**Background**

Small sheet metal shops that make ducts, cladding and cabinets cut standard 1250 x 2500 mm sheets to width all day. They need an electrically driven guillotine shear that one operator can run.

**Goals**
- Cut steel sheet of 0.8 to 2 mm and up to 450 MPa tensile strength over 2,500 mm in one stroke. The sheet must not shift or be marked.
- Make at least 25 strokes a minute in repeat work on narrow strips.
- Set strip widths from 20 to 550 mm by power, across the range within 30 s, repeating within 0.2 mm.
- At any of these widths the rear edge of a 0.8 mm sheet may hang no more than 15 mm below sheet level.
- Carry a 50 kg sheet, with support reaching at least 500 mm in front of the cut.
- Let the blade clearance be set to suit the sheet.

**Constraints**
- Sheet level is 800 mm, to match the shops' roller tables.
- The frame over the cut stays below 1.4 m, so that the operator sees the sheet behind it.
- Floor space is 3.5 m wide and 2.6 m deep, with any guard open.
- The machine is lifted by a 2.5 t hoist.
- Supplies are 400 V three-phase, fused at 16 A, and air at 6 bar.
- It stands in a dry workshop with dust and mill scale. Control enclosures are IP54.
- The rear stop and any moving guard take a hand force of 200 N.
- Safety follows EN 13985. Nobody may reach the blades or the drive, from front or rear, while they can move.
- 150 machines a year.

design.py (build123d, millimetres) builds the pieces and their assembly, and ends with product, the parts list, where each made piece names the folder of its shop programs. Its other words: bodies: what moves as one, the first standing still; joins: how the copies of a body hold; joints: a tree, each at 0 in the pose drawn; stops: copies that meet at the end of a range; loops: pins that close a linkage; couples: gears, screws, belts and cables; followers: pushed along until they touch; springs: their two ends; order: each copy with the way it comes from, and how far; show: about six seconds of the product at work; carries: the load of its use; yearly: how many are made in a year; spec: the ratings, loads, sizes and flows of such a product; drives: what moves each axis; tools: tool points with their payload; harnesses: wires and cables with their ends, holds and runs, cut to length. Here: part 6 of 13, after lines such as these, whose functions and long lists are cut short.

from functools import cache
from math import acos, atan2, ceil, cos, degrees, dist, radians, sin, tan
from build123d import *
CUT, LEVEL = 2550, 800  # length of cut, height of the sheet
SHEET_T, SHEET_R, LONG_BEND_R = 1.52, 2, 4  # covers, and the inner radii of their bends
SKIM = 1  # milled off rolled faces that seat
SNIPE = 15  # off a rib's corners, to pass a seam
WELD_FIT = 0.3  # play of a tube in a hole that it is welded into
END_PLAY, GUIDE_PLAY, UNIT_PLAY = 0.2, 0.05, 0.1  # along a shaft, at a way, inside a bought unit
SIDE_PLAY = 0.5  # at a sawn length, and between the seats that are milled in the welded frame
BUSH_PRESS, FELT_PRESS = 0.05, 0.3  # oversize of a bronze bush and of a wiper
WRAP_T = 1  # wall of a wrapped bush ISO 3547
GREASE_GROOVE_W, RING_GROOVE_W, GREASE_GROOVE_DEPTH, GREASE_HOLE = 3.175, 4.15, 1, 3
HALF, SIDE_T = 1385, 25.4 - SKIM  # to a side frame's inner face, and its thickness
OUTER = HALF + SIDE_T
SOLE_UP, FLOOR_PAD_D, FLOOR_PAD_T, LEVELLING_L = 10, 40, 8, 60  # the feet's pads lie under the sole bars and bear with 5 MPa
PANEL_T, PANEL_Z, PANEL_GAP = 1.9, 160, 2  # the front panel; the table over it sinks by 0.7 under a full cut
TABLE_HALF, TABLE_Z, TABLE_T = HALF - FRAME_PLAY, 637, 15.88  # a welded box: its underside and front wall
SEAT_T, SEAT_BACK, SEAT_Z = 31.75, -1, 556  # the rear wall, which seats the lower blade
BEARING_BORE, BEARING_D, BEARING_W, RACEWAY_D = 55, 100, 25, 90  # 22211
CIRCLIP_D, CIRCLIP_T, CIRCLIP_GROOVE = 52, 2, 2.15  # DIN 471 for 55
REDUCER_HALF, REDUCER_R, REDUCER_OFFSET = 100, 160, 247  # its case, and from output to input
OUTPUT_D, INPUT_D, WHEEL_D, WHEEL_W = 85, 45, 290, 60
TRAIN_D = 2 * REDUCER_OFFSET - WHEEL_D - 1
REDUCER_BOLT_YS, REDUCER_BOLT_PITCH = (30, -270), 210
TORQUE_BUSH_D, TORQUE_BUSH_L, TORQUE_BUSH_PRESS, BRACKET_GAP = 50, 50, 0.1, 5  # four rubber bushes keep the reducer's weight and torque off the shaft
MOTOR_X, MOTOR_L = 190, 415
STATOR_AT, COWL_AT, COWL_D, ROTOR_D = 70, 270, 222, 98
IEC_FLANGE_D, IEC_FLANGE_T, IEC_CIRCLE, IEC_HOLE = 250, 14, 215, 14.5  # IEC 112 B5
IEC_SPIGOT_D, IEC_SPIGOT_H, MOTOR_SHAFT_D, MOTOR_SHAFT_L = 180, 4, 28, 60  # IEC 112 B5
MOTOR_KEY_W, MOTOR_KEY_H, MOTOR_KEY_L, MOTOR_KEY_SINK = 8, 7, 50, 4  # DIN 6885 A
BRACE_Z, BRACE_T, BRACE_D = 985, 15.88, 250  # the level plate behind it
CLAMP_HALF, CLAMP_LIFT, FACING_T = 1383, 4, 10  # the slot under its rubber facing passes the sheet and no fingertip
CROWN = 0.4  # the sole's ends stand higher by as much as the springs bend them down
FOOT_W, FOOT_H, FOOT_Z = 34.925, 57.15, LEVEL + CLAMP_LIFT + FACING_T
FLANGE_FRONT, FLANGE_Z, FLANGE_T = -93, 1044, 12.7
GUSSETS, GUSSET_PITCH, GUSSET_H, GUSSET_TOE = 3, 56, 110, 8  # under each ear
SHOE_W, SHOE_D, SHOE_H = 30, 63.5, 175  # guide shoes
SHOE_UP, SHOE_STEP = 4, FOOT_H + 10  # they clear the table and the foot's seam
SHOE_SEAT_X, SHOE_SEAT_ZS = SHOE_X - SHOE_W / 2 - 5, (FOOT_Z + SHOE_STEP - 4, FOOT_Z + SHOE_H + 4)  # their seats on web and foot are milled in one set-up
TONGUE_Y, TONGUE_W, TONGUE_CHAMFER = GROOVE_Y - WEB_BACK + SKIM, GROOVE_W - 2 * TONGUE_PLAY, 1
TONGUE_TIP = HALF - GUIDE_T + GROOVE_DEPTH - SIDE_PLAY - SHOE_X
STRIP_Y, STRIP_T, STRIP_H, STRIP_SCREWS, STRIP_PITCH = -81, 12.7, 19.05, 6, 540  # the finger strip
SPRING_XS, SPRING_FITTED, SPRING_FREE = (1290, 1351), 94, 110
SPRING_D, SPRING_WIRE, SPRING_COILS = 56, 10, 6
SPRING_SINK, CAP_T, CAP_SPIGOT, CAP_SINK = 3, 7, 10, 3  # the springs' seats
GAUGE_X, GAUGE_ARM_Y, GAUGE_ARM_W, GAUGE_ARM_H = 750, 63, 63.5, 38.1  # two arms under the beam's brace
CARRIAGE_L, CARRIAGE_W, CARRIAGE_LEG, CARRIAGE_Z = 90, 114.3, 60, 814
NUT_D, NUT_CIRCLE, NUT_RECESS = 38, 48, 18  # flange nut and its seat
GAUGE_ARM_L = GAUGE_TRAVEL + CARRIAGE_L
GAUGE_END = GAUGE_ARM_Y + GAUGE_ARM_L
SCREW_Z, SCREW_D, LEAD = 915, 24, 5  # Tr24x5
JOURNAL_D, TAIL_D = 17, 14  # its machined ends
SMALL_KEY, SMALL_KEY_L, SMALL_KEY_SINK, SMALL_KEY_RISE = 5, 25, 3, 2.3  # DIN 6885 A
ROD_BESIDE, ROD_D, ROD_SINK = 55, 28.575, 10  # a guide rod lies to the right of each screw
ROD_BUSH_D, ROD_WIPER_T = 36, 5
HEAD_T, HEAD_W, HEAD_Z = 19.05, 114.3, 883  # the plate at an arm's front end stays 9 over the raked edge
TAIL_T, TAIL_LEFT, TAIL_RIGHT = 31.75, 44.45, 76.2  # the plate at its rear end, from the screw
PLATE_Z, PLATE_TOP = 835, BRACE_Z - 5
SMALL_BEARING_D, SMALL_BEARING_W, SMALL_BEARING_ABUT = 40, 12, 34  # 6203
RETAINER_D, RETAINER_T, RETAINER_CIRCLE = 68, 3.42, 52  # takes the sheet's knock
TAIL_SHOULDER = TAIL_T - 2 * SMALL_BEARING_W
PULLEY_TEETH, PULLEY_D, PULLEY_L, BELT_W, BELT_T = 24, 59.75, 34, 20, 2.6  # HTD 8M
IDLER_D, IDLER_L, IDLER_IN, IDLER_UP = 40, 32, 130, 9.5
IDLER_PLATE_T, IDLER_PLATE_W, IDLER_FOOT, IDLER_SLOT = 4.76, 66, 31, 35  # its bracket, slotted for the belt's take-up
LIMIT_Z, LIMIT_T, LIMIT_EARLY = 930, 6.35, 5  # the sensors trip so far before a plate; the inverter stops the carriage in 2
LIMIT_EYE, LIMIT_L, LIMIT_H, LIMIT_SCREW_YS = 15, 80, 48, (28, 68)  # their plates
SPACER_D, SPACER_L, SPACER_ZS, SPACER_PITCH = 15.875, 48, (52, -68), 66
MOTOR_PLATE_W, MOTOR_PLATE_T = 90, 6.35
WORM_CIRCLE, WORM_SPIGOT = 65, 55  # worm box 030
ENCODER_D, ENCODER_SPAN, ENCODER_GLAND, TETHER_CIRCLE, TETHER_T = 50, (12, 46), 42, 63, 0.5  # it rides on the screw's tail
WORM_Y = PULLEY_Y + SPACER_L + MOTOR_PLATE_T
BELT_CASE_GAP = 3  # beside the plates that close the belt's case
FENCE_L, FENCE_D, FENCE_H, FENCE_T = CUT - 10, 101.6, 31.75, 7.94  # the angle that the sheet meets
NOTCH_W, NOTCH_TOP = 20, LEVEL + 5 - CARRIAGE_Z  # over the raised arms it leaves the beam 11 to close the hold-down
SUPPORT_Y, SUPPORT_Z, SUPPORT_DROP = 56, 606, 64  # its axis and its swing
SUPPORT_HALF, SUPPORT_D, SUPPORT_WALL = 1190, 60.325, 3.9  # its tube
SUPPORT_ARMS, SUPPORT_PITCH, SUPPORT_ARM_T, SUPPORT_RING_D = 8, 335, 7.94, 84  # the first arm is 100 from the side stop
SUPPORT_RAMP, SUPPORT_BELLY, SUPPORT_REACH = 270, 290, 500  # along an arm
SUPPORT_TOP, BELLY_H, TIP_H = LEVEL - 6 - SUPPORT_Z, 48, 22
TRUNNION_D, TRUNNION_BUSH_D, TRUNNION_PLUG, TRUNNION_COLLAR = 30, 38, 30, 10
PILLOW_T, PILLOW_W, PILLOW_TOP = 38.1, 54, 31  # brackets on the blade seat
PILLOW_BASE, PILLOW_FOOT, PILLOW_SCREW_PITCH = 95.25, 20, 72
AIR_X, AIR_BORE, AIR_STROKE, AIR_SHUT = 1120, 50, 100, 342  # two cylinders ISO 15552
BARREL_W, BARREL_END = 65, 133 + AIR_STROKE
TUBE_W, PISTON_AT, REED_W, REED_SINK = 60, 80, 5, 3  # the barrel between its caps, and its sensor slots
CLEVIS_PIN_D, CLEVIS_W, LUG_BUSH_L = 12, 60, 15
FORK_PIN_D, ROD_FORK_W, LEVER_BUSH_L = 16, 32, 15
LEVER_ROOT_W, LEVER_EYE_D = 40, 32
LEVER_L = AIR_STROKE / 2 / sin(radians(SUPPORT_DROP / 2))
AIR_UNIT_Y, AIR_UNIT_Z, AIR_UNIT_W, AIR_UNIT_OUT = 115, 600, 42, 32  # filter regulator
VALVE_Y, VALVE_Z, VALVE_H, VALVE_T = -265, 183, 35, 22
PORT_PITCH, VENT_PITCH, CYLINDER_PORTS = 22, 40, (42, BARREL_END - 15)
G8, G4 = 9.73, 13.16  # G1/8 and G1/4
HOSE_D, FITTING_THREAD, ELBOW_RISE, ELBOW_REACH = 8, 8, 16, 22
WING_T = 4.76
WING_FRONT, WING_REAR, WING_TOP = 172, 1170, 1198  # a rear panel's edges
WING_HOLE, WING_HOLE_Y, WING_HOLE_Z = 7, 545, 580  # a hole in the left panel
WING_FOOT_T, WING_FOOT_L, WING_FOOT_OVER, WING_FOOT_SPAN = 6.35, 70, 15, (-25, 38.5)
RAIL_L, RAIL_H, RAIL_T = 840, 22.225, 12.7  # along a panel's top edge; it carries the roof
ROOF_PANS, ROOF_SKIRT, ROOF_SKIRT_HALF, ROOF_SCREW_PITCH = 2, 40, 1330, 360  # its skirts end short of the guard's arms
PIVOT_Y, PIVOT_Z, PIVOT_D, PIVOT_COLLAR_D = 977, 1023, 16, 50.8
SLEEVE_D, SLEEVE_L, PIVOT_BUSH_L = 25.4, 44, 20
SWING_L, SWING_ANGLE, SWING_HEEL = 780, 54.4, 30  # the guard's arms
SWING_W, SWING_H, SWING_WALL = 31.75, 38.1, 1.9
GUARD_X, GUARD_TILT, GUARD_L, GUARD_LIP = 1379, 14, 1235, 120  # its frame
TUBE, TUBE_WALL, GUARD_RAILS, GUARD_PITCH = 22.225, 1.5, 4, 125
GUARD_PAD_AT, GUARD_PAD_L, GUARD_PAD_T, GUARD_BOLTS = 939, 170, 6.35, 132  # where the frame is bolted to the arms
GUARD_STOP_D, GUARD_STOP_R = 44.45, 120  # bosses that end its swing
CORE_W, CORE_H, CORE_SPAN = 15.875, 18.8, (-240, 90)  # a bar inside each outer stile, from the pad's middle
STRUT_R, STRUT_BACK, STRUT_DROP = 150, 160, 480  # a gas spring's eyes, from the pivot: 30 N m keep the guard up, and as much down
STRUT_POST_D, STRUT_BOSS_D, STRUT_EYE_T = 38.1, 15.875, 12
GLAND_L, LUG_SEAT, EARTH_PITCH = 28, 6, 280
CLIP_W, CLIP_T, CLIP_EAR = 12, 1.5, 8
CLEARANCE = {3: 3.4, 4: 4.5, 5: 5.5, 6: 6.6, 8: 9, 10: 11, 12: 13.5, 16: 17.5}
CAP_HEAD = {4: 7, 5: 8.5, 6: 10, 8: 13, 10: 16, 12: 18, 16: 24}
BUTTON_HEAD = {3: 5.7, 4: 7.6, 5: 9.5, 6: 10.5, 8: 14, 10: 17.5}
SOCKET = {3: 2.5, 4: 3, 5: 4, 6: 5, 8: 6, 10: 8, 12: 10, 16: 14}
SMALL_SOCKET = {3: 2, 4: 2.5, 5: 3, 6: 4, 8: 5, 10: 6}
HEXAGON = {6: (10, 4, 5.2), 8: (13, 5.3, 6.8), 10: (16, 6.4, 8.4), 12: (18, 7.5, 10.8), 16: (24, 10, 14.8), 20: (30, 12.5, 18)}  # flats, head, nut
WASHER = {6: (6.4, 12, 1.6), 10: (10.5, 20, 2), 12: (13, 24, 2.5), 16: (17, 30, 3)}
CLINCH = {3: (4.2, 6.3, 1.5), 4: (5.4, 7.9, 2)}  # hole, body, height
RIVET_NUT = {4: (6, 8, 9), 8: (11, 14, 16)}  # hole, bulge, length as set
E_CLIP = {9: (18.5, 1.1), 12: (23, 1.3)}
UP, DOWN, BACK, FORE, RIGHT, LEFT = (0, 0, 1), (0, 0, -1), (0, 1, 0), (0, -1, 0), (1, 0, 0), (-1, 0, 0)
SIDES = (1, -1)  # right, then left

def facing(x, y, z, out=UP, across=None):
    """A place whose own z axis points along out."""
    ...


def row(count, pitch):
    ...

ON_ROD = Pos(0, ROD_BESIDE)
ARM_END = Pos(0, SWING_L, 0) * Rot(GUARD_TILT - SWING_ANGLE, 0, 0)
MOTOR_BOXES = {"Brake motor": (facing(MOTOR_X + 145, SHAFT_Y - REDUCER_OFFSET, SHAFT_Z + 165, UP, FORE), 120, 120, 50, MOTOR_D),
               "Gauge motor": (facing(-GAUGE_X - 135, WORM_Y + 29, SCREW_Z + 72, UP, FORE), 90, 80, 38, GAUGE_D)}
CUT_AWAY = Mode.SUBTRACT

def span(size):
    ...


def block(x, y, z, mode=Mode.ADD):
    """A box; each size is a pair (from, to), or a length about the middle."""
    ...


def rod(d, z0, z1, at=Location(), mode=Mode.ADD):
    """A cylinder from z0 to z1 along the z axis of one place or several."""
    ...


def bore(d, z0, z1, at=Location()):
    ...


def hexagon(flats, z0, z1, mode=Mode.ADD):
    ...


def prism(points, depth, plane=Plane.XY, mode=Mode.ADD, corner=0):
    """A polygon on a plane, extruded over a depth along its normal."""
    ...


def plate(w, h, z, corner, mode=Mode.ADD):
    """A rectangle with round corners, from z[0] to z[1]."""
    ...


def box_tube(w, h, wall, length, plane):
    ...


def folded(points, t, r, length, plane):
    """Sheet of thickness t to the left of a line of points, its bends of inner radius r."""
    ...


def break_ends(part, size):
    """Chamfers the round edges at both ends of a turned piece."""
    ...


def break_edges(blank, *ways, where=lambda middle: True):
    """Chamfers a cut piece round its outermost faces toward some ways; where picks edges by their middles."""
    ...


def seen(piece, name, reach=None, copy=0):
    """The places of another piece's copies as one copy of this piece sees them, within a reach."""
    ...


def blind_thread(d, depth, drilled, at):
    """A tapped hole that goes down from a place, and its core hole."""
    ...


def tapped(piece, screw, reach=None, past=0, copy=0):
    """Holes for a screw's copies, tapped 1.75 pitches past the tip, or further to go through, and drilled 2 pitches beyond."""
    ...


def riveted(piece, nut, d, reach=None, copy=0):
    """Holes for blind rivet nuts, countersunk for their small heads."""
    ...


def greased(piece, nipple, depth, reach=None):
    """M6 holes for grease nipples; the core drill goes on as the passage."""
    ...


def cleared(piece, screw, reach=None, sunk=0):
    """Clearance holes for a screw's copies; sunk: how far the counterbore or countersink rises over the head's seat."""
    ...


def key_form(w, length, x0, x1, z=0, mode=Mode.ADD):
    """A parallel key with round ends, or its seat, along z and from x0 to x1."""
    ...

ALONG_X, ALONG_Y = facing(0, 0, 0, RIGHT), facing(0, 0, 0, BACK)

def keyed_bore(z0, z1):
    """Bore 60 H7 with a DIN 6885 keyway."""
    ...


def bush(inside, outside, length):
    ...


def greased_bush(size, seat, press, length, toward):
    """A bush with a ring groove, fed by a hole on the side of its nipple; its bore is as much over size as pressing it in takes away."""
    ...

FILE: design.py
def make_finger_strip():
    """Slides 3 behind the top cover's lower edge, so that the slot there never opens for a finger."""
    with BuildPart() as part:
        block(2 * CLAMP_HALF, STRIP_T, (0, STRIP_H))
        cleared("Finger strip", "Finger strip screw")
    return part.part


def make_clamp_gusset():
    """Three tie each ear to the web, which spares the flange's seam the springs' force at each stroke."""
    with BuildPart() as part:
        prism([(GUSSET_TOE, 0), (FOOT_W, 0), (FOOT_W, -SNIPE), (GUSSET_TOE, -GUSSET_H), (0, -GUSSET_H), (0, -GUSSET_TOE)], FLANGE_T, Plane.YZ)
    return part.part


def crowned(z):
    return ThreePointArc((-CLAMP_HALF, z + CROWN), (0, z), (CLAMP_HALF, z + CROWN))


def make_clamp_foot():
    """Its crowned sole lands in the middle first and then presses the whole sheet with 4 N/mm."""
    with BuildPart() as part:
        with BuildSketch(Plane.XZ):
            with BuildLine():
                sole = crowned(0)
                Polyline(sole @ 1, (CLAMP_HALF, FOOT_H), (-CLAMP_HALF, FOOT_H), sole @ 0)
            make_face()
        extrude(amount=FOOT_W, dir=BACK)
        for s in SIDES:
            block((s * SHOE_SEAT_X, s * HALF), (FOOT_W - SKIM, FOOT_W), (0, FOOT_H), CUT_AWAY)
        cleared("Clamp foot", "Lower shoe screw")
    return part.part


def make_clamp_facing():
    with BuildPart() as part:
        with BuildSketch(Plane.XZ):
            with BuildLine():
                face, back = crowned(0), crowned(FACING_T)
                Line(face @ 0, back @ 0)
                Line(face @ 1, back @ 1)
            make_face()
        extrude(amount=FOOT_W, dir=BACK)
    return part.part


def make_clamp_shoe_right():
    """Its tongue runs in the front guide's groove, and is greased at its tip."""
    name = "Clamp shoe right"
    with BuildPart() as part:
        block(SHOE_W, (0, SHOE_D), (SHOE_UP, SHOE_H))
        block((0, TONGUE_TIP), (TONGUE_Y - TONGUE_W / 2, TONGUE_Y + TONGUE_W / 2), (SHOE_UP, SHOE_H))
        chamfer(part.edges().filter_by(Axis.Z).group_by(Axis.X)[-1], TONGUE_CHAMFER)
        block(SHOE_W, (0, FOOT_W), (0, SHOE_STEP), CUT_AWAY)
        tapped(name, "Lower shoe screw", HALF)
        tapped(name, "Upper shoe screw", HALF)
        greased(name, "Shoe nipple", 36, HALF)
        bore(4, 0, TONGUE_TIP, facing(0, TONGUE_Y, SHOE_H - 32, RIGHT))
    return part.part


def make_clamp_shoe_left():
    with BuildPart() as part:
        add(make_clamp_shoe_right().mirror(Plane.YZ))
    return part.part


def make_clamp_spring():
    """174 N/mm: 2.1 kN on the table, 2.8 kN lifted."""
    with BuildPart() as part:
        rod(SPRING_D, 0, SPRING_FITTED)
        bore(SPRING_D - 2 * SPRING_WIRE, 0, SPRING_FITTED)
    return part.part


def make_spring_cap():
    with BuildPart() as part:
        rod(SPRING_D, 0, CAP_T)
        rod(SPRING_D - 2 * SPRING_WIRE - 1, -CAP_SPIGOT, 0)
        break_ends(part, 1)
        bore(20.5, CAP_T - CAP_SINK, CAP_T)
    return part.part


# ---------------------------------------------------------------- Back gauge
def make_gauge_arm():
    with BuildPart() as part:
        block(GAUGE_ARM_W, (0, GAUGE_ARM_L), (-GAUGE_ARM_H, 0))
        for screw in ("Gauge arm screw", "Head plate screw", "Tail plate screw"):
            tapped("Gauge arm", screw, HALF)
        for screw in ("Limit plate screw", "Beam clip screw"):  # both arms are drilled alike
            tapped("Gauge arm", screw, copy=1)
    return part.part


def make_gauge_head_plate():
    with BuildPart() as part:
        block((HEAD_Z - SCREW_Z, PLATE_TOP - SCREW_Z), (-GAUGE_ARM_W / 2, HEAD_W - GAUGE_ARM_W / 2), (0, HEAD_T))
        bore(SMALL_BEARING_D, HEAD_T - SMALL_BEARING_W - 1, HEAD_T)  # the 6203 floats
        chamfer(part.edges().filter_by(GeomType.CIRCLE).sort_by(Axis.Z)[-1], 0.8)
        bore(ROD_D, HEAD_T - ROD_SINK, HEAD_T, ON_ROD)
        cleared("Gauge head plate", "Head plate screw", GAUGE_X, sunk=10)
    return part.part


def make_gauge_tail_plate():
    with BuildPart() as part:
        block((PLATE_Z - SCREW_Z, BRACE_Z - SCREW_Z), (-TAIL_LEFT, TAIL_RIGHT), (0, TAIL_T))
        bore(SMALL_BEARING_ABUT, 0, TAIL_T)
        bore(SMALL_BEARING_D, TAIL_SHOULDER, TAIL_T)  # two 6203 take the thrust
        chamfer(part.edges().filter_by(GeomType.CIRCLE).sort_by(Axis.Z)[-1], 0.8)
        tapped("Gauge tail plate", "Retainer screw", GAUGE_X)
        bore(ROD_D, 0, ROD_SINK, ON_ROD)
        cleared("Gauge tail plate", "Tail plate screw", GAUGE_X, sunk=10)
        tapped("Gauge tail plate", "Spacer screw", GAUGE_X)
        tapped("Gauge tail plate", "Belt cover screw", GAUGE_X)
        tapped("Gauge tail plate", "Belt tray screw", GAUGE_X)
        tapped("Gauge tail plate", "Idler bracket screw", copy=1)  # both plates are drilled alike
    return part.part


def make_bearing_retainer():
    with BuildPart() as part:
        rod(RETAINER_D, 0, RETAINER_T)
        bore(SMALL_BEARING_ABUT, 0, RETAINER_T)
        cleared("Bearing retainer", "Retainer screw", GAUGE_X, sunk=1)
    return part.part


def make_gauge_rod():
    with BuildPart() as part:
        rod(ROD_D - GUIDE_PLAY, 0, GAUGE_ARM_L + 2 * ROD_SINK - SIDE_PLAY)
        break_ends(part, 1)
    return part.part


def make_gauge_carriage():
    top, nut = BRACE_Z - GAUGE_ARM_H - 2 - SCREW_Z, CARRIAGE_L - NUT_RECESS
    with BuildPart() as part:
        block((CARRIAGE_Z - SCREW_Z, top), CARRIAGE_LEG, (0, nut))
        block(2 * top, (CARRIAGE_LEG / 2, CARRIAGE_W - CARRIAGE_LEG / 2), (0, CARRIAGE_L))
        bore(NUT_D, 0, nut)
        bore(ROD_BUSH_D, 0, CARRIAGE_L, ON_ROD)
        tapped("Gauge carriage", "Lead nut screw", GAUGE_X)
        tapped("Gauge carriage", "Gauge bar screw", GAUGE_X)
        greased("Gauge carriage", "Carriage nipple", 16, GAUGE_X)
    return part.part


def make_rod_bush():
    return greased_bush(ROD_D, ROD_BUSH_D, BUSH_PRESS, CARRIAGE_L - 2 * ROD_WIPER_T, BACK)


def make_rod_wiper():
    return ring(ROD_D - 2 * FELT_PRESS, ROD_BUSH_D, ROD_WIPER_T)


def make_gauge_bar():
    face, back = FENCE_T - SKIM, FENCE_D - SKIM
    with BuildPart() as part:
        prism([(0, 0), (0, -FENCE_H), (face, -FENCE_H), (face, -FENCE_T), (back, -FENCE_T), (back, 0)], FENCE_L, Plane.YZ)
        with Locations([(x, 0) for x in row(SUPPORT_ARMS, SUPPORT_PITCH)]):
            block(NOTCH_W, (0, FENCE_T), (-FENCE_H, NOTCH_TOP), CUT_AWAY)
        cleared("Gauge bar", "Gauge bar screw")
    return part.part


def make_gauge_spacer():
    return bush(8.5, SPACER_D, SPACER_L)


def gauge_end_plate(name):
    low, top, half = PLATE_Z - SCREW_Z, PLATE_TOP - SCREW_Z, MOTOR_PLATE_W / 2
    with BuildPart() as part:
        prism([(low, -half), (top, -half), (top, half), (low, half)], (0, MOTOR_PLATE_T), corner=8)
        bore(36, 0, MOTOR_PLATE_T)
        cleared(name, "Spacer screw", GAUGE_X)
    return part.part


def make_gauge_motor_plate():
    """Takes a worm box 030: spigot 55, four M6 on 65."""
    with BuildPart() as part:
        add(gauge_end_plate("Gauge motor plate"))
        bore(WORM_SPIGOT, MOTOR_PLATE_T - 3, MOTOR_PLATE_T)
        cleared("Gauge motor plate", "Gauge motor screw")
    return part.part


def make_encoder_plate():
    """Takes the spring tether of a hollow-shaft encoder: two M3 on 63."""
    with BuildPart() as part:
        add(gauge_end_plate("Encoder plate"))
        tapped("Encoder plate", "Encoder screw", past=MOTOR_PLATE_T)
    return part.part

def belt_cover_blank():
    """Top, back and ends of the belt's case; the tail plates and motor plates close the rest."""
    back, drop, end = WORM_Y - GAUGE_END, PLATE_Z + 1 - BRACE_Z, GAUGE_X + TAIL_LEFT + BELT_CASE_GAP
    with BuildPart() as part:
        folded([(0, 0), (back, 0), (back, drop)], SHEET_T, SHEET_R, 2 * (GAUGE_X - BELT_CASE_GAP) - MOTOR_PLATE_W, Plane.YZ)
        folded([(-end, drop), (-end, 0), (end, 0), (end, drop)], SHEET_T, SHEET_R, (4 - back, -TAIL_T - 1), Plane.XZ)
        block(2 * (GAUGE_X + TAIL_LEFT), (0, TAIL_T + 1), (0, SHEET_T))
        cleared("Belt cover", "Belt cover screw")
    return part.part


def make_belt_cover():
    return break_edges(belt_cover_blank(), UP, BACK, where=lambda middle: middle.Y < SHEET_T or middle.Z < PLATE_Z - BRACE_Z + SHEET_T)


def belt_tray_blank():
    """Floor and front of the belt's case."""
    front, back, between = 4, WORM_Y - GAUGE_END, (TAIL_RIGHT + IDLER_PLATE_T + 1 - GAUGE_X, GAUGE_X - TAIL_LEFT - BELT_CASE_GAP)
    with BuildPart() as part:
        folded([(back, 0), (front, 0), (front, BRACE_Z - 1 - PLATE_Z)], SHEET_T, SHEET_R, between, Plane.YZ)
        block(2 * (GAUGE_X + TAIL_LEFT + 4), (front + 4, back), (-SHEET_T, 0))
        cleared("Belt tray", "Belt tray screw")
    return part.part


def make_belt_tray():
    return break_edges(belt_tray_blank(), DOWN, FORE, where=lambda middle: middle.Y > WORM_Y - GAUGE_END - SHEET_T or middle.Z > PLATE_TOP - PLATE_Z)


def make_idler_bracket():
    reach = IDLER_IN - TAIL_RIGHT
    with BuildPart() as part:
        folded([(reach + 16, 0), (0, 0), (0, -IDLER_FOOT)], IDLER_PLATE_T, 5, IDLER_PLATE_W, Plane.XY)
        with BuildSketch(Plane.XZ):
            with Locations((reach, 5)):
                SlotOverall(IDLER_SLOT, CLEARANCE[10], rotation=90)
        extrude(amount=IDLER_PLATE_T, mode=CUT_AWAY)
        cleared("Idler bracket", "Idler bracket screw")
    return part.part


def make_limit_plate():
    eye = LIMIT_EYE
    with BuildPart() as part:
        prism([(-eye, -eye), (eye, -eye), (LIMIT_L, LIMIT_H / 2), (LIMIT_L, LIMIT_H), (eye, LIMIT_H), (-eye, eye)], LIMIT_T, corner=4)
        bore(12, -LIMIT_T, LIMIT_T)  # M12x1 for the sensor
        cleared("Limit plate", "Limit plate screw", 100)
    return part.part


# ---------------------------------------------------------------- Sheet support
def make_support_tube():
    with BuildPart() as part:
        rod(SUPPORT_D, -SUPPORT_HALF, SUPPORT_HALF)
        bore(SUPPORT_D - 2 * SUPPORT_WALL, -SUPPORT_HALF, SUPPORT_HALF)
    return part.part


def make_support_arm():
    """Raised, its top edge lies 6 under the table and the ramp leads a sagging sheet up; dropped, the ramp sheds offcuts at 36 degrees."""
    with BuildPart() as part:
        prism([(-17, 37), (18, -37), (SUPPORT_BELLY, SUPPORT_TOP - BELLY_H), (SUPPORT_REACH, SUPPORT_TOP - TIP_H),
               (SUPPORT_REACH, SUPPORT_TOP), (SUPPORT_RAMP, SUPPORT_TOP)], SUPPORT_ARM_T, Plane.YZ, corner=6)
        rod(SUPPORT_RING_D, -SUPPORT_ARM_T / 2, SUPPORT_ARM_T / 2, ALONG_X)
        bore(SUPPORT_D + WELD_FIT, -SUPPORT_ARM_T, SUPPORT_ARM_T, ALONG_X)
    return part.part


def make_support_lever():
    """Its eye goes into a rod fork M16x1.5: gap 16, pin 16."""
    with BuildPart() as part:
        prism([(-LEVER_ROOT_W / 2, 0), (-LEVER_EYE_D / 2, -LEVER_L), (LEVER_EYE_D / 2, -LEVER_L), (LEVER_ROOT_W / 2, 0)], TABLE_T, Plane.YZ)
        for at, outside, inside in ((ALONG_X, SUPPORT_RING_D, SUPPORT_D + WELD_FIT), (facing(0, 0, -LEVER_L, RIGHT), LEVER_EYE_D, FORK_PIN_D + 2 * WRAP_T)):
            rod(outside, -TABLE_T / 2, TABLE_T / 2, at)
            bore(inside, -TABLE_T, TABLE_T, at)
    return part.part


def make_trunnion():
    end = TRUNNION_COLLAR + PILLOW_T + 1
    with BuildPart() as part:
        rod(SUPPORT_D - 2 * SUPPORT_WALL - 0.2, -TRUNNION_PLUG, TRUNNION_COLLAR)
        rod(TRUNNION_D - 0.1, TRUNNION_COLLAR, end)
        break_ends(part, 1.5)
        bore(12, -TRUNNION_PLUG, end)  # vents the tube
    return part.part


def make_trunnion_bush():
    return greased_bush(TRUNNION_D, TRUNNION_BUSH_D, BUSH_PRESS, PILLOW_T, FORE)


def make_support_bracket():
    base = SEAT_BACK - SUPPORT_Y
    with BuildPart() as part:
        block(PILLOW_T, (base, base + PILLOW_FOOT), PILLOW_BASE)
        block(PILLOW_T, (base, PILLOW_TOP), PILLOW_W)
        bore(TRUNNION_BUSH_D, -PILLOW_T, PILLOW_T, ALONG_X)
        chamfer(part.edges().filter_by(GeomType.CIRCLE).sort_by(Axis.X)[-1], 1)
        cleared("Support bracket", "Support bracket screw", HALF)
        greased("Support bracket", "Pillow nipple", 15, HALF)
    return part.part


# ---------------------------------------------------------------- Rear panels and guard
def rear_panel(name, s):
    depth, notch = WING_REAR - WING_FRONT, WING_FOOT_L - WING_FOOT_OVER
    with BuildPart() as part:
        prism([(0, 0), (depth - notch, 0), (depth - notch, WING_FOOT_T), (depth, WING_FOOT_T), (depth, WING_TOP), (0, WING_TOP)],
              tuple(sorted((0, s * WING_T))), Plane.YZ)
        cleared(name, "Rear panel screw", CUT)
        cleared(name, "Rail screw", CUT)
    return part.part


def right_panel_blank():
    return rear_panel("Rear panel right", 1)


def make_rear_panel_right():
    return break_edges(right_panel_blank(), LEFT, RIGHT, where=lambda middle: middle.Z > 2 * WING_FOOT_T)


def left_panel_blank():
    with BuildPart() as part:
        add(rear_panel("Rear panel left", -1))
        tapped("Rear panel left", "Guard switch screw")
        tapped("Rear panel left", "Rear stop screw")
        bore(WING_HOLE, 0, WING_T, facing(0, WING_HOLE_Y - WING_FRONT, WING_HOLE_Z, LEFT))
    return part.part


def make_rear_panel_left():
    return break_edges(left_panel_blank(), LEFT, RIGHT, where=lambda middle: middle.Z > 2 * WING_FOOT_T)


def make_panel_foot():
    with BuildPart() as part:
        block(WING_FOOT_SPAN, WING_FOOT_L, (0, WING_FOOT_T))
        bore(CLEARANCE[12], 0, WING_FOOT_T)  # M12 floor anchor
    return part.part


def make_panel_rail():
    with BuildPart() as part:
        block(RAIL_L, RAIL_H, RAIL_T)
        tapped("Panel rail", "Rail screw", HALF)
        tapped("Panel rail", "Roof screw", HALF)
    return part.part


def make_rear_roof():
    """Two pans shut the bay between the rear panels from above, where the beam rises toward the top cover's edge."""
    width = RAIL_L / ROOF_PANS - PANEL_GAP
    front, back = span(width)
    with BuildPart() as part:
        folded([(back, -ROOF_SKIRT), (back, 0), (front, 0), (front, -ROOF_SKIRT)], SHEET_T, LONG_BEND_R, 2 * ROOF_SKIRT_HALF, Plane.YZ)
        block(2 * (OUTER - SIDE_PLAY), width - 2 * (SHEET_T + LONG_BEND_R), (-SHEET_T, 0))
        cleared("Rear roof", "Roof screw")
    return part.part


def make_guard_pivot():
    collar = OUTER - GUARD_X - SLEEVE_L / 2 - 0.5
    end = collar + SLEEVE_L + 1
    with BuildPart() as part:
        rod(PIVOT_COLLAR_D, 0, collar)
        rod(PIVOT_D - 0.1, collar, end)
        break_ends(part, 0.8)
        tapped("Guard pivot", "Pivot screw", HALF)
    return part.part


def make_strut_post():
    end = OUTER - GUARD_X + SLEEVE_L / 2
    with BuildPart() as part:
        rod(STRUT_POST_D, 0, end)
        break_ends(part, 1)
        blind_thread(8, 16, 20, Pos(0, 0, end))
    return part.part


def make_guard_stop():
    with BuildPart() as part:
        rod(GUARD_STOP_D, 0, OUTER - GUARD_X + 6)
    return part.part


def make_guard_arm():
    with BuildPart() as part:
        box_tube(SWING_W, SWING_H, SWING_WALL, (-SWING_L - SWING_H, SWING_HEEL), Plane.XZ)
        split(bisect_by=Plane(ARM_END), keep=Keep.BOTTOM)
        bore(SLEEVE_D + 0.1, -SWING_W, SWING_W, ALONG_X)
        bore(16, -SWING_W, SWING_W, facing(0, STRUT_R, 0, RIGHT))
        riveted("Guard arm", "Magnet rivet nut", 4, copy=1)  # both arms are drilled alike
    return part.part


def make_guard_sleeve():
    with BuildPart() as part:
        rod(SLEEVE_D, -SLEEVE_L / 2, SLEEVE_L / 2)
        bore(PIVOT_D + 2 * WRAP_T, -SLEEVE_L, SLEEVE_L)
        break_ends(part, 0.5)
    return part.part


def make_strut_boss():
    with BuildPart() as part:
        rod(STRUT_BOSS_D, -SLEEVE_L / 2, SLEEVE_L / 2)
        break_ends(part, 0.5)
        blind_thread(8, 16, 20, Pos(0, 0, SLEEVE_L / 2))
    return part.part


def make_guard_pad():
    with BuildPart() as part:
        plate(SWING_W, GUARD_PAD_L, (0, GUARD_PAD_T), 3)
        cleared("Guard pad", "Guard bolt", HALF)
    return part.part


def mitred_tube(length):
    """Square tube along y under z = 0, with a mitre at its start."""
    with BuildPart() as part:
        box_tube(TUBE, TUBE, TUBE_WALL, (-length, 0), Plane.XZ.shift_origin((0, 0, -TUBE / 2)))
        split(bisect_by=Plane((0, 0, 0), z_dir=(0, 1, 1)))
    return part.part


def make_guard_middle_stile():
    return mitred_tube(GUARD_L)


def make_guard_stile():
    with BuildPart() as part:
        add(make_guard_middle_stile())
        cleared("Guard stile", "Guard bolt", GUARD_L)
    return part.part


def make_stile_core():
    """Bridges the stile's bolt holes, where it bends most, and keeps the bolts from crushing it."""
    with BuildPart() as part:
        block(CORE_W, CORE_SPAN, (0, CORE_H))
        cleared("Stile core", "Guard bolt", GUARD_L)
    return part.part


def make_guard_post():
    return mitred_tube(GUARD_LIP)


def make_guard_rail():
    with BuildPart() as part:
        box_tube(TUBE, TUBE, TUBE_WALL, GUARD_X - TUBE, Plane.YZ)
        bore(3, 0, TUBE, ALONG_Y)  # vent
    return part.part


# ---------------------------------------------------------------- Standard parts
@cache
def standard_part(standard):
    kind, size = standard.split()
    d, length = [*map(int, size.lstrip("M").split("x")), 0][:2]
    with BuildPart() as part:
        if kind == "ISO2338":
            rod(d, 0, length)
            break_ends(part, d / 10)
        elif length:
            rod(d, -length, 0)
        if kind == "ISO4762":
            rod(CAP_HEAD[d], 0, d)
            hexagon(SOCKET[d], 0.45 * d, d, CUT_AWAY)
        elif kind == "ISO7380":
            r, h = BUTTON_HEAD[d] / 2, 0.55 * d
            with BuildSketch(Plane.XZ):
                with BuildLine():
                    Polyline((0.45 * r, h), (0, h), (0, 0), (r, 0), (r, 0.15 * h))
                    ThreePointArc((r, 0.15 * h), (0.76 * r, 0.64 * h), (0.45 * r, h))
                make_face()
            revolve(axis=Axis.Z)
            hexagon(SMALL_SOCKET[d], 0.4 * h, h, CUT_AWAY)
        elif kind == "ISO10642":
            Cone(d / 2, 1.12 * d, 0.62 * d, align=(Align.CENTER, Align.CENTER, Align.MAX))
            hexagon(SMALL_SOCKET[d], -0.44 * d, 0, CUT_AWAY)
        elif kind == "ISO4017":
            hexagon(HEXAGON[d][0], 0, HEXAGON[d][1])
        elif kind == "ISO4026":
            hexagon(d / 2, -0.4 * d, 0, CUT_AWAY)
        elif kind in ("ISO4032", "ISO4035", "ISO7040"):
            flats, _, height = HEXAGON[d]
            hexagon(flats, 0, d / 2 if kind == "ISO4035" else height)
            if kind == "ISO7040":
                rod(flats - 1, height, height + 0.3 * d)
            bore(d, 0, 2 * d)
        elif kind == "CLINCH":
            hole, body, height = CLINCH[d]
            rod(hole, -0.9, 0)
            rod(body, 0, height)
            bore(d, -0.9, height)
        elif kind == "ISO7089":
            inside, outside, t = WASHER[d]
            rod(outside, 0, t)
            bore(inside, 0, t)
        elif kind == "DIN6799":
            outside, t = E_CLIP[d]
            rod(outside, 0, t)
            bore(d, 0, t)
            block((0, outside), 0.84 * d, (0, t), CUT_AWAY)
    return part.part


def ring(inside, outside, length):
    with BuildPart() as part:
        rod(outside, 0, length)
        bore(inside, 0, length)
    return part.part


def wrapped_bush(d, length):
    """ISO 3547, steel backed and lined with PTFE, as it sits in its H7 seat."""
    with BuildPart() as part:
        rod(d + 2 * WRAP_T, 0, length)
        break_ends(part, 0.4)
        bore(d, 0, length)
    return part.part


def make_main_bearing_inner():
    """The inner ring with the envelope of its two rows of rollers."""
    with BuildPart() as part:
        with Locations((0, 0, BEARING_W / 2)):
            Sphere(RACEWAY_D / 2 - 0.02)
        block(BEARING_D, BEARING_D, (1, BEARING_W - 1), Mode.INTERSECT)
        rod(BEARING_BORE + 10, 0, BEARING_W)
        bore(BEARING_BORE, 0, BEARING_W)
    return part.part


def make_main_bearing_outer():
    """With the grease groove and its three holes."""
    with BuildPart() as part:
        rod(BEARING_D - 2, 0, BEARING_W)
        rod(BEARING_D, 0, BEARING_W / 2 - 3, [Pos(), Pos(0, 0, BEARING_W / 2 + 3)])
        with Locations((0, 0, BEARING_W / 2)):
            Sphere(RACEWAY_D / 2, mode=CUT_AWAY)
        bore(GREASE_HOLE, 0, BEARING_D, [Rot(0, 0, a) * facing(0, 0, BEARING_W / 2, RIGHT) for a in range(60, 360, 120)])
    return part.part


def make_shaft_circlip():
    """DIN 471, 55 x 2, as it sits in its groove."""
    lugs = [Rot(0, 0, a) * Pos(CIRCLIP_D / 2 + 3.6, 0) for a in row(2, 32)]
    with BuildPart() as part:
        rod(CIRCLIP_D + 8.2, 0, CIRCLIP_T, Pos(-1.3, 0))
        rod(8, 0, CIRCLIP_T, lugs)
        bore(CIRCLIP_D, 0, CIRCLIP_T)
        bore(2.5, 0, CIRCLIP_T, lugs)
        block((0, CIRCLIP_D), 10, (0, CIRCLIP_T), CUT_AWAY)
    return part.part


def thin_nut(d, flats, height):
    with BuildPart() as part:
        hexagon(flats, 0, height)
        bore(d, 0, height)
    return part.part


def rivet_nut(d, wall):
    """A knurled blind rivet nut, as it is set in a wall."""
    hole, bulge, length = RIVET_NUT[d]
    with BuildPart() as part:
        rod(hole, -length, 0)
        Cone(hole / 2, hole / 2 + 0.5, 0.5, align=(Align.CENTER, Align.CENTER, Align.MAX))
        rod(bulge, -wall - 1.5, -wall)
        bore(d, -length, 0)
        bore(d + 0.5, -wall - 1.5, 0)
    return part.part


def parallel_key(w, h, length):
    with BuildPart() as part:
        key_form(w, length, 0, h)
    return part.part


def headed_pin(d, grip, groove):
    with BuildPart() as part:
        rod(d + 6, -3, 0)
        rod(d - 0.05, 0, grip + 0.5)
        rod(groove, 0, grip + 5)
        rod(d - 0.05, grip + 0.55 + E_CLIP[groove][1], grip + 5)
    return part.part


def make_levelling_foot():
    """A key in its upper end turns it."""
    with BuildPart() as part:
        rod(FLOOR_PAD_D, -FLOOR_PAD_T, 0)
        chamfer(part.edges().sort_by(Axis.Z)[-1], 3)
        rod(16, 0, LEVELLING_L)
        hexagon(8, LEVELLING_L - 8, LEVELLING_L, CUT_AWAY)
    return part.part


def make_torque_bush():
    """Two steel sleeves with rubber between them; the inner one stands out at both ends."""
    with BuildPart() as part:
        rod(TORQUE_BUSH_D + TORQUE_BUSH_PRESS, BRACKET_GAP, TORQUE_BUSH_L - BRACKET_GAP)
        break_ends(part, 1)
        rod(25, 0, TORQUE_BUSH_L)
        bore(16.1, 0, TORQUE_BUSH_L)
    return part.part


def make_strut_screw():
    """ISO 7379 shoulder screw 10, M8."""
    with BuildPart() as part:
        rod(8, -13, 0)
        rod(9.95, 0, STRUT_EYE_T + 0.2)
        rod(16, STRUT_EYE_T + 0.2, STRUT_EYE_T + 7)
        hexagon(5, STRUT_EYE_T + 3, STRUT_EYE_T + 7, CUT_AWAY)
    return part.part


def make_name_plate_rivet():
    """Its hard flutes cut into a hole of 3."""
    with BuildPart() as part:
        rod(5.5, 0, 1.8)
        fillet(part.edges().sort_by(Axis.Z)[-1], 1.5)
        with BuildSketch():
            Polygon(*[Vector((1.62, 1.35)[k % 2], 0).rotate(Axis.Z, 15 * k) for k in range(24)], align=None)
        extrude(amount=-4.5)
        rod(2.6, -6, 0)
    return part.part


@cache
def make_grease_nipple():
    """DIN 71412 A, M6."""
    with BuildPart() as part:
        rod(6, -5.5, 0)
        hexagon(7, 0, 3)
        with BuildSketch(Plane.XZ):
            Polygon((0, 3), (3, 3), (2.2, 5.5), (3.25, 7.5), (3.25, 8.5), (2, 10.5), (0, 10.5), align=None)
        revolve(axis=Axis.Z)
        bore(2.5, -5.5, 8)
    return part.part


@cache
def p_clip(d):
    """Rubber-lined clip DIN 3016 for a line of diameter d."""
    eye = facing(0, 0, d / 2 + CLIP_T, RIGHT)
    with BuildPart() as part:
        rod(d + 2 * CLIP_T, -CLIP_W / 2, CLIP_W / 2, eye)
        block(CLIP_W, (0, d / 2 + CLIP_EAR), (0, CLIP_T))
        rod(CLIP_W, 0, CLIP_T, Pos(0, d / 2 + CLIP_EAR))
        bore(d, -CLIP_W, CLIP_W, eye)
        bore(CLEARANCE[5], 0, CLIP_T, Pos(0, d / 2 + CLIP_EAR))
    return part.part


def make_tie_mount():
    with BuildPart() as part:
        plate(28, 28, (0, 2), 3)
        block(12, 6, (2, 5.5))
        block(6, 6, (2, 4), CUT_AWAY)
    return part.part


def earth_stud(foot):
    """M6, with a collar for the lug and a nut over it; foot: the length of its thread in the wall."""
    with BuildPart() as part:
        rod(6, -foot, LUG_SEAT + 9)
        hexagon(11, 0, LUG_SEAT)
        hexagon(10, LUG_SEAT + 1, LUG_SEAT + 6)
    return part.part


# ---------------------------------------------------------------- Bought drives
def terminal_box(motor, foot):
    """An open box with its gland and terminal board; foot: how far it reaches down to the stator."""
    _, length, width, depth, cable = MOTOR_BOXES[motor]
    entry, screws = facing(length / 2, 0, 6 - depth / 2, RIGHT), seen(f"{motor} lid", f"{motor} lid screw")
    with BuildPart(mode=Mode.PRIVATE) as box:
        plate(length, width, (-foot, 0), 6)
        plate(length - 8, width - 8, (-depth, 0), 2, CUT_AWAY)
        rod(11, -depth - 3, -3, screws)
        block((14 - length / 2, 34 - length / 2), 48, (-depth, -6))
        rod(cable + 12, 0, 20, entry)
        bore(cable, -4, 20, entry)
        bore(4, -15, 0, screws)
    add(seen(f"{motor} case", f"{motor} lid")[0] * box.part)


def terminal_lid(motor):
    with BuildPart() as part:
        plate(*MOTOR_BOXES[motor][1:3], (0, 3), 6)
        cleared(f"{motor} lid", f"{motor} lid screw")
    return part.part


def make_reducer_case():
    """Parallel-shaft helical gear unit with an IEC 112 B5 input."""
    wall, front = REDUCER_HALF - 15, 24 - REDUCER_OFFSET - REDUCER_R
    inlet, feet = seen("Reducer case", "Reducer input")[0], [facing(0, u, v, RIGHT) for u in REDUCER_BOLT_YS for v in row(2, REDUCER_BOLT_PITCH)]
    eye = facing(0, -0.75 * REDUCER_OFFSET, REDUCER_R + 14, RIGHT)
    with BuildPart() as part:
        with BuildSketch(Plane.YZ):
            with Locations(((front + REDUCER_R) / 2, 0)):
                RectangleRounded(REDUCER_R - front, 2 * REDUCER_R, REDUCER_R - 10)
        extrude(amount=wall, both=True)
        fillet(part.faces().filter_by(Axis.X).edges(), 10)
        rod(170, -REDUCER_HALF, REDUCER_HALF, ALONG_X)  # bosses of the output's bearings
        rod(50, -REDUCER_HALF, REDUCER_HALF, feet)
        with Locations([(0, 0, v) for v in row(3, REDUCER_BOLT_PITCH / 2)]):
            block(2 * REDUCER_HALF - 6, REDUCER_BOLT_YS, 12)  # ribs
        rod(150, 0, MOTOR_X, inlet)
        rod(IEC_FLANGE_D, MOTOR_X - 22, MOTOR_X, inlet)
        rod(44, -8, 8, eye)
        bore(22, -8, 8, eye)
        rod(22, -REDUCER_R - 8, REDUCER_R + 14, Pos(45, 20 - REDUCER_OFFSET))  # breather and drain plug
        rod(30, -10, 8, facing(0, front, 0, FORE))  # oil level glass
        bore(OUTPUT_D + UNIT_PLAY, -REDUCER_HALF, REDUCER_HALF, ALONG_X)
        bore(INPUT_D + UNIT_PLAY, 0, MOTOR_X, inlet)
        for d, centre in ((WHEEL_D, ALONG_X), (TRAIN_D, inlet)):
            bore(d + 8, -WHEEL_W / 2 - UNIT_PLAY, WHEEL_W / 2 + UNIT_PLAY, centre)
        bore(IEC_SPIGOT_D, MOTOR_X - IEC_SPIGOT_H - 0.5, MOTOR_X, inlet)
        tapped("Reducer case", "Reducer bolt")
        tapped("Reducer case", "Flange bolt", past=5)
    return part.part


def make_reducer_hub():
    """The hollow shaft with the last stage's wheel."""
    with BuildPart() as part:
        rod(OUTPUT_D, -REDUCER_HALF - 5, REDUCER_HALF + 5)
        rod(WHEEL_D, -WHEEL_W / 2, WHEEL_W / 2)
        keyed_bore(-REDUCER_HALF - 5, REDUCER_HALF + 5)
    return part.part


def make_reducer_input():
    """The keyed sleeve for the motor's shaft."""
    floor, mouth = MOTOR_X - MOTOR_SHAFT_L - 3, MOTOR_X - IEC_SPIGOT_H - 0.5
    with BuildPart() as part:
        rod(INPUT_D, 0, mouth)
        rod(TRAIN_D, -WHEEL_W / 2, WHEEL_W / 2)
        bore(MOTOR_SHAFT_D, floor, mouth)
        block((0, MOTOR_SHAFT_D / 2 + 3.3), MOTOR_KEY_W, (floor, mouth), CUT_AWAY)
    return part.part


def make_brake_motor_case():
    """IEC 112M B5; the origin is its flange's seat."""
    with BuildPart() as part:
        rod(IEC_SPIGOT_D, -IEC_SPIGOT_H, 0)
        bore(IEC_SPIGOT_D - 16, -IEC_SPIGOT_H, 0)
        rod(IEC_FLANGE_D, 0, IEC_FLANGE_T)
        rod(150, 0, STATOR_AT)
        with BuildSketch(Plane.XY.offset(STATOR_AT)):
            Circle(98)
            with PolarLocations(100, 24):
                Rectangle(20, 4)  # cooling fins
        extrude(amount=COWL_AT - STATOR_AT)
        rod(COWL_D, COWL_AT, MOTOR_L)  # over brake and fan
        chamfer(part.edges().sort_by(Axis.Z)[-1], 20)
        with BuildSketch(Plane.XY.offset(MOTOR_L)):
            with PolarLocations(56, 16):
                Rectangle(52, 7)  # air inlets
        extrude(amount=-10, mode=CUT_AWAY)
        lever = facing(0, 0, COWL_AT + 50, BACK)
        rod(10, 0, COWL_D / 2 + 70, lever)  # lifts the brake by hand
        rod(22, COWL_D / 2 + 45, COWL_D / 2 + 70, lever)
        terminal_box("Brake motor", 85)  # it also holds the brake's rectifier
        bore(MOTOR_SHAFT_D + 2 + UNIT_PLAY, 0, MOTOR_L)
        bore(ROTOR_D + 0.6, STATOR_AT + 30 - UNIT_PLAY, COWL_AT - 30 + UNIT_PLAY)
        bore(IEC_HOLE, -IEC_FLANGE_T, 0, seen("Brake motor case", "Flange washer"))
    return part.part


def make_brake_motor_shaft():
    """With the brake lifted, a key in its rear end inches the beam while the blade gap is set."""
    with BuildPart() as part:
        rod(MOTOR_SHAFT_D, -MOTOR_SHAFT_L, 0)
        rod(MOTOR_SHAFT_D + 2, 0, MOTOR_L - 20)
        break_ends(part, 1)
        rod(ROTOR_D, STATOR_AT + 30, COWL_AT - 30)
        key_form(MOTOR_KEY_W, MOTOR_KEY_L, MOTOR_SHAFT_D / 2 - MOTOR_KEY_SINK, MOTOR_SHAFT_D, -MOTOR_SHAFT_L / 2, CUT_AWAY)
        hexagon(10, MOTOR_L - 32, MOTOR_L, CUT_AWAY)
    return part.part


def proximity_sensor(d, length):
    with BuildPart() as part:
        rod(d, 0, length)
        rod(d - 3, length, length + 12)
    return part.part


def make_lead_screw():
    """Tr24x5 with machined ends: two 6203 seats, a keyed pulley seat, M17x1 and a keyed tail."""
    with BuildPart() as part:
        rod(SCREW_D, 0, GAUGE_ARM_L + TAIL_SHOULDER)
        rod(JOURNAL_D, -SMALL_BEARING_W, GAUGE_ARM_L + TAIL_T + PULLEY_L + 8)
        rod(TAIL_D, 0, WORM_Y + 58 - GAUGE_ARM_Y)
        for key in ("Pulley key", "Tail key"):
            x, _, z = seen("Lead screw", key)[0].position
            key_form(SMALL_KEY, SMALL_KEY_L, x, SCREW_D, z, CUT_AWAY)
    return part.part


def make_lead_nut():
    with BuildPart() as part:
        rod(NUT_D - 0.05, -40, 0)
        rod(58, 0, 12)
        bore(SCREW_D, -40, 12)
        cleared("Lead nut", "Lead nut screw", GAUGE_X)
        bore(GREASE_HOLE, -CARRIAGE_LEG / 2, 0, seen("Lead nut", "Carriage nipple")[0])
    return part.part


def make_pulley():
    with BuildPart() as part:
        rod(24, 0, PULLEY_L)
        rod(PULLEY_D, 5, 31)
        bore(5.2, 5, 31, [Rot(0, 0, 360 * k / PULLEY_TEETH) * Pos(PULLEY_D / 2 - 0.9, 0) for k in range(PULLEY_TEETH)])
        rod(66, 0, 1.5, [Pos(0, 0, 5), Pos(0, 0, 29.5)])
        bore(JOURNAL_D, 0, PULLEY_L)
        block((0, JOURNAL_D / 2 + SMALL_KEY_RISE), SMALL_KEY, (0, PULLEY_L), CUT_AWAY)
    return part.part


def belt_line(out):
    """What the belt encloses, so far out from its toothed side: round both pulleys and under the idler."""
    r, back, idler = PULLEY_D / 2 + out, IDLER_D / 2 + BELT_T - out, Vector(IDLER_IN - GAUGE_X, IDLER_UP)
    with BuildSketch(mode=Mode.PRIVATE) as sketch:
        with BuildLine():
            touches = []
            for s in SIDES:
                pulley = Vector(s * GAUGE_X, 0)
                way = (idler - pulley).normalized().rotate(Axis.Z, -s * degrees(acos((r + back) / (idler - pulley).length)))
                touches.append(idler - way * back)
                ThreePointArc(pulley - (0, r), pulley + (s * r, 0), pulley + way * r)
                Line(pulley + way * r, touches[-1])
            RadiusArc(*touches, back)
            Line((-GAUGE_X, -r), (GAUGE_X, -r))
        make_face()
    return sketch.sketch


def make_gauge_belt():
    with BuildPart() as part:
        extrude(belt_line(BELT_T), BELT_W, dir=UP)  # its back without the teeth
        extrude(belt_line(0), BELT_W, dir=UP, mode=CUT_AWAY)
    return part.part


def make_idler_sleeve():
    with BuildPart() as part:
        rod(18, 0, IDLER_L)
        rod(26, 10, IDLER_L - 6)
        bore(10.2, 0, IDLER_L)
    return part.part


def make_idler_roller():
    with BuildPart() as part:
        rod(IDLER_D, 5, IDLER_L - 1)
        bore(18.1, 0, IDLER_L)
        bore(26.1, 9.9, IDLER_L - 5.9)
    return part.part


def make_gauge_motor_case():
    """Worm box 030 with an IEC 63 motor that points outward."""
    worm = facing(-30, 0, 29, FORE)
    with BuildPart() as part:
        block((-57, 40), 80, (0, 58))
        rod(WORM_SPIGOT, -2.5, 60.5)
        rod(50, 40, 55, worm)
        rod(90, 55, 70, worm)
        rod(120, 70, 245, worm)
        terminal_box("Gauge motor", 62)
        bore(25.1, -2.5, 60.5)
        bore(40.1, 21.9, 36.1)
        bore(6, -18, 0, seen("Gauge motor case", "Gauge motor screw", GAUGE_X))
    return part.part


def make_gauge_motor_hub():
    with BuildPart() as part:
        rod(25, -2.5, 60.5)
        rod(40, 22, 36)
        bore(TAIL_D, -2.5, 60.5)
        block((0, TAIL_D / 2 + SMALL_KEY_RISE), SMALL_KEY, (-2.5, 60.5), CUT_AWAY)
    return part.part


def make_encoder_case():
    """Its spring tether keeps it from turning and yields to the screw's run-out."""
    front, back = ENCODER_SPAN
    with BuildPart() as part:
        block(TETHER_CIRCLE + 8, 12, (0, TETHER_T))
        block(ENCODER_D - 4, 12, (0, front))
        block(ENCODER_D - 4 - 2 * TETHER_T, 12, (0, front), CUT_AWAY)
        rod(ENCODER_D, front, back)
        rod(14, 0, ENCODER_GLAND, facing(0, 0, sum(ENCODER_SPAN) / 2, BACK))
        bore(20 + UNIT_PLAY, front, back)
        bore(40.1, 21.9, 36.1)
        cleared("Encoder case", "Encoder screw")
    return part.part


def make_encoder_hub():
    """The hollow shaft with its code disc and its slit clamp ring."""
    front, back = ENCODER_SPAN
    with BuildPart() as part:
        rod(20, front - 1, back + 1)
        rod(40, 22, 36)
        rod(30, back + 1, back + 9)
        block((0, 15), 1, (back + 1, back + 9), CUT_AWAY)
        rod(5.5, 6, 13, facing(11.5, 0, back + 5, BACK))  # its screw's head
        bore(TAIL_D, front - 1, back + 9)
    return part.part


def make_cylinder_barrel():
    """ISO 15552, bore 50, with its rear clevis; the origin is the clevis pin."""
    front = BARREL_END
    with BuildPart() as part:
        rod(24, *span(CLEVIS_W), ALONG_X)
        block(CLEVIS_W, 24, (0, 16))
        block(32, 24, (-12, 16), CUT_AWAY)
        plate(BARREL_W, BARREL_W, (16, 57), 6)
        plate(TUBE_W, TUBE_W, (57, front - 30), 10)
        with Locations([(x, 0) for x in row(2, TUBE_W)]):
            block(2 * REED_SINK, REED_W, (57, front - 30), CUT_AWAY)
        plate(BARREL_W, BARREL_W, (front - 30, front), 6)
        rod(40, front, front + 27)
        bore(AIR_BORE, 57, front - 30)
        bore(20.05, front - 30, front + 27)
        bore(CLEVIS_PIN_D, *span(CLEVIS_W), ALONG_X)
        bore(G4, -12.5, 0, seen("Cylinder barrel", "Throttle", HALF))
        bore(6, *CYLINDER_PORTS, Pos(0, 19))  # from each port to its end of the bore
    return part.part


def make_cylinder_rod():
    """Piston, rod, lock nut and fork; the origin is the fork's pin."""
    with BuildPart() as part:
        rod(AIR_BORE - 0.1, 57 - AIR_SHUT, 103 - AIR_SHUT)
        rod(20, 103 - AIR_SHUT, -72)
        hexagon(24, -72, -64)
        rod(26, -64, -44)
        block(ROD_FORK_W, ROD_FORK_W, (-44, 19))
        block(ROD_FORK_W / 2, ROD_FORK_W, (-ROD_FORK_W, 19), CUT_AWAY)
        bore(FORK_PIN_D, *span(ROD_FORK_W), ALONG_X)
    return part.part


def make_piston_switch():
    """A reed contact that the piston's magnet closes when the support is down; its screw clamps it in the slot."""
    with BuildPart() as part:
        block(REED_W, 30, (-REED_SINK, 3))
        rod(REED_W, 3, 8, Pos(0, 10))
        bore(2, 1.5, 3, Pos(0, -10))
    return part.part


def strut_eye():
    rod(20, -STRUT_EYE_T / 2, STRUT_EYE_T / 2, ALONG_X)
    rod(10, 8, 30)
    bore(10, -STRUT_EYE_T, STRUT_EYE_T, ALONG_X)


def make_gas_spring_tube():
    with BuildPart() as part:
        strut_eye()
        rod(10, 30, 48)
        rod(22, 48, 335)
        bore(10.05, 55, 335)
    return part.part


def make_gas_spring_rod():
    with BuildPart() as part:
        strut_eye()
        rod(10, 30, 310)
    return part.part


# ---------------------------------------------------------------- Air circuit
def make_air_unit():
    """Filter regulator with gauge and dump valve on its wall bracket."""
    upright = facing(0, 0, AIR_UNIT_OUT, BACK)
    with BuildPart() as part:
        block(86, (20, 55), (0, 3))
        block(AIR_UNIT_W, 44, (0, AIR_UNIT_OUT + 21))
        rod(30, 22, 65, upright)  # setting knob
        rod(36, -100, -22, upright)  # bowl
        fillet(part.edges().sort_by(Axis.Y)[0], 12)
        rod(10, -112, -100, upright)  # drain
        rod(40, AIR_UNIT_OUT + 21, AIR_UNIT_OUT + 39)  # gauge
        bore(G4, -12.5, 0, seen("Air unit", "Air elbow", 100))
        bore(7, -AIR_UNIT_W, 0, seen("Air unit", "Air elbow")[0])
        cleared("Air unit", "Air unit screw")
    return part.part


def make_air_valve():
    """With both coils off it shuts all ports and the support stands still. Its passages are those for dropping:
    port 1 feeds port 2 and the rod sides, and port 4 vents the piston sides through port 5."""
    with BuildPart() as part:
        block(76, VALVE_H, (0, VALVE_T))
        block((38, 80), (-15, 50), (0, VALVE_T))  # both coils and their plug
        bore(G4, -10, 0, seen("Air valve", "Air elbow", 100) + seen("Air valve", "Air tee"))
        bore(G8, -10, 0, seen("Air valve", "Silencer"))
        for low, high in ((0, PORT_PITCH / 2), (-VENT_PITCH / 2, -PORT_PITCH / 2)):
            prism([(low - 3, -8), (low + 3, -8), (high + 3, 8), (high - 3, 8)], (8, 14), mode=CUT_AWAY)
        cleared("Air valve", "Air valve screw")
    return part.part


def push_in(top, mouths):
    """A G1/4 fitting with a push-in socket for the hose at each of its mouths."""
    with BuildPart() as part:
        rod(G4, -FITTING_THREAD, 0)
        hexagon(17, 0, 6)
        rod(14, 6, top)
        rod(14, -ELBOW_REACH, -3, mouths)
        rod(12, -3, 0, mouths)  # release ring
        bore(6, -FITTING_THREAD, ELBOW_RISE + 4)
        bore(5.5, -ELBOW_REACH, 0, mouths)
    return part.part


SIDE_MOUTH, TOP_MOUTH = facing(ELBOW_REACH, 0, ELBOW_RISE, RIGHT), Pos(0, 0, ELBOW_RISE + ELBOW_REACH)


def make_air_elbow():
    return push_in(ELBOW_RISE + 8, [SIDE_MOUTH])


def make_air_tee():
    return push_in(ELBOW_RISE + 8, [SIDE_MOUTH, TOP_MOUTH])
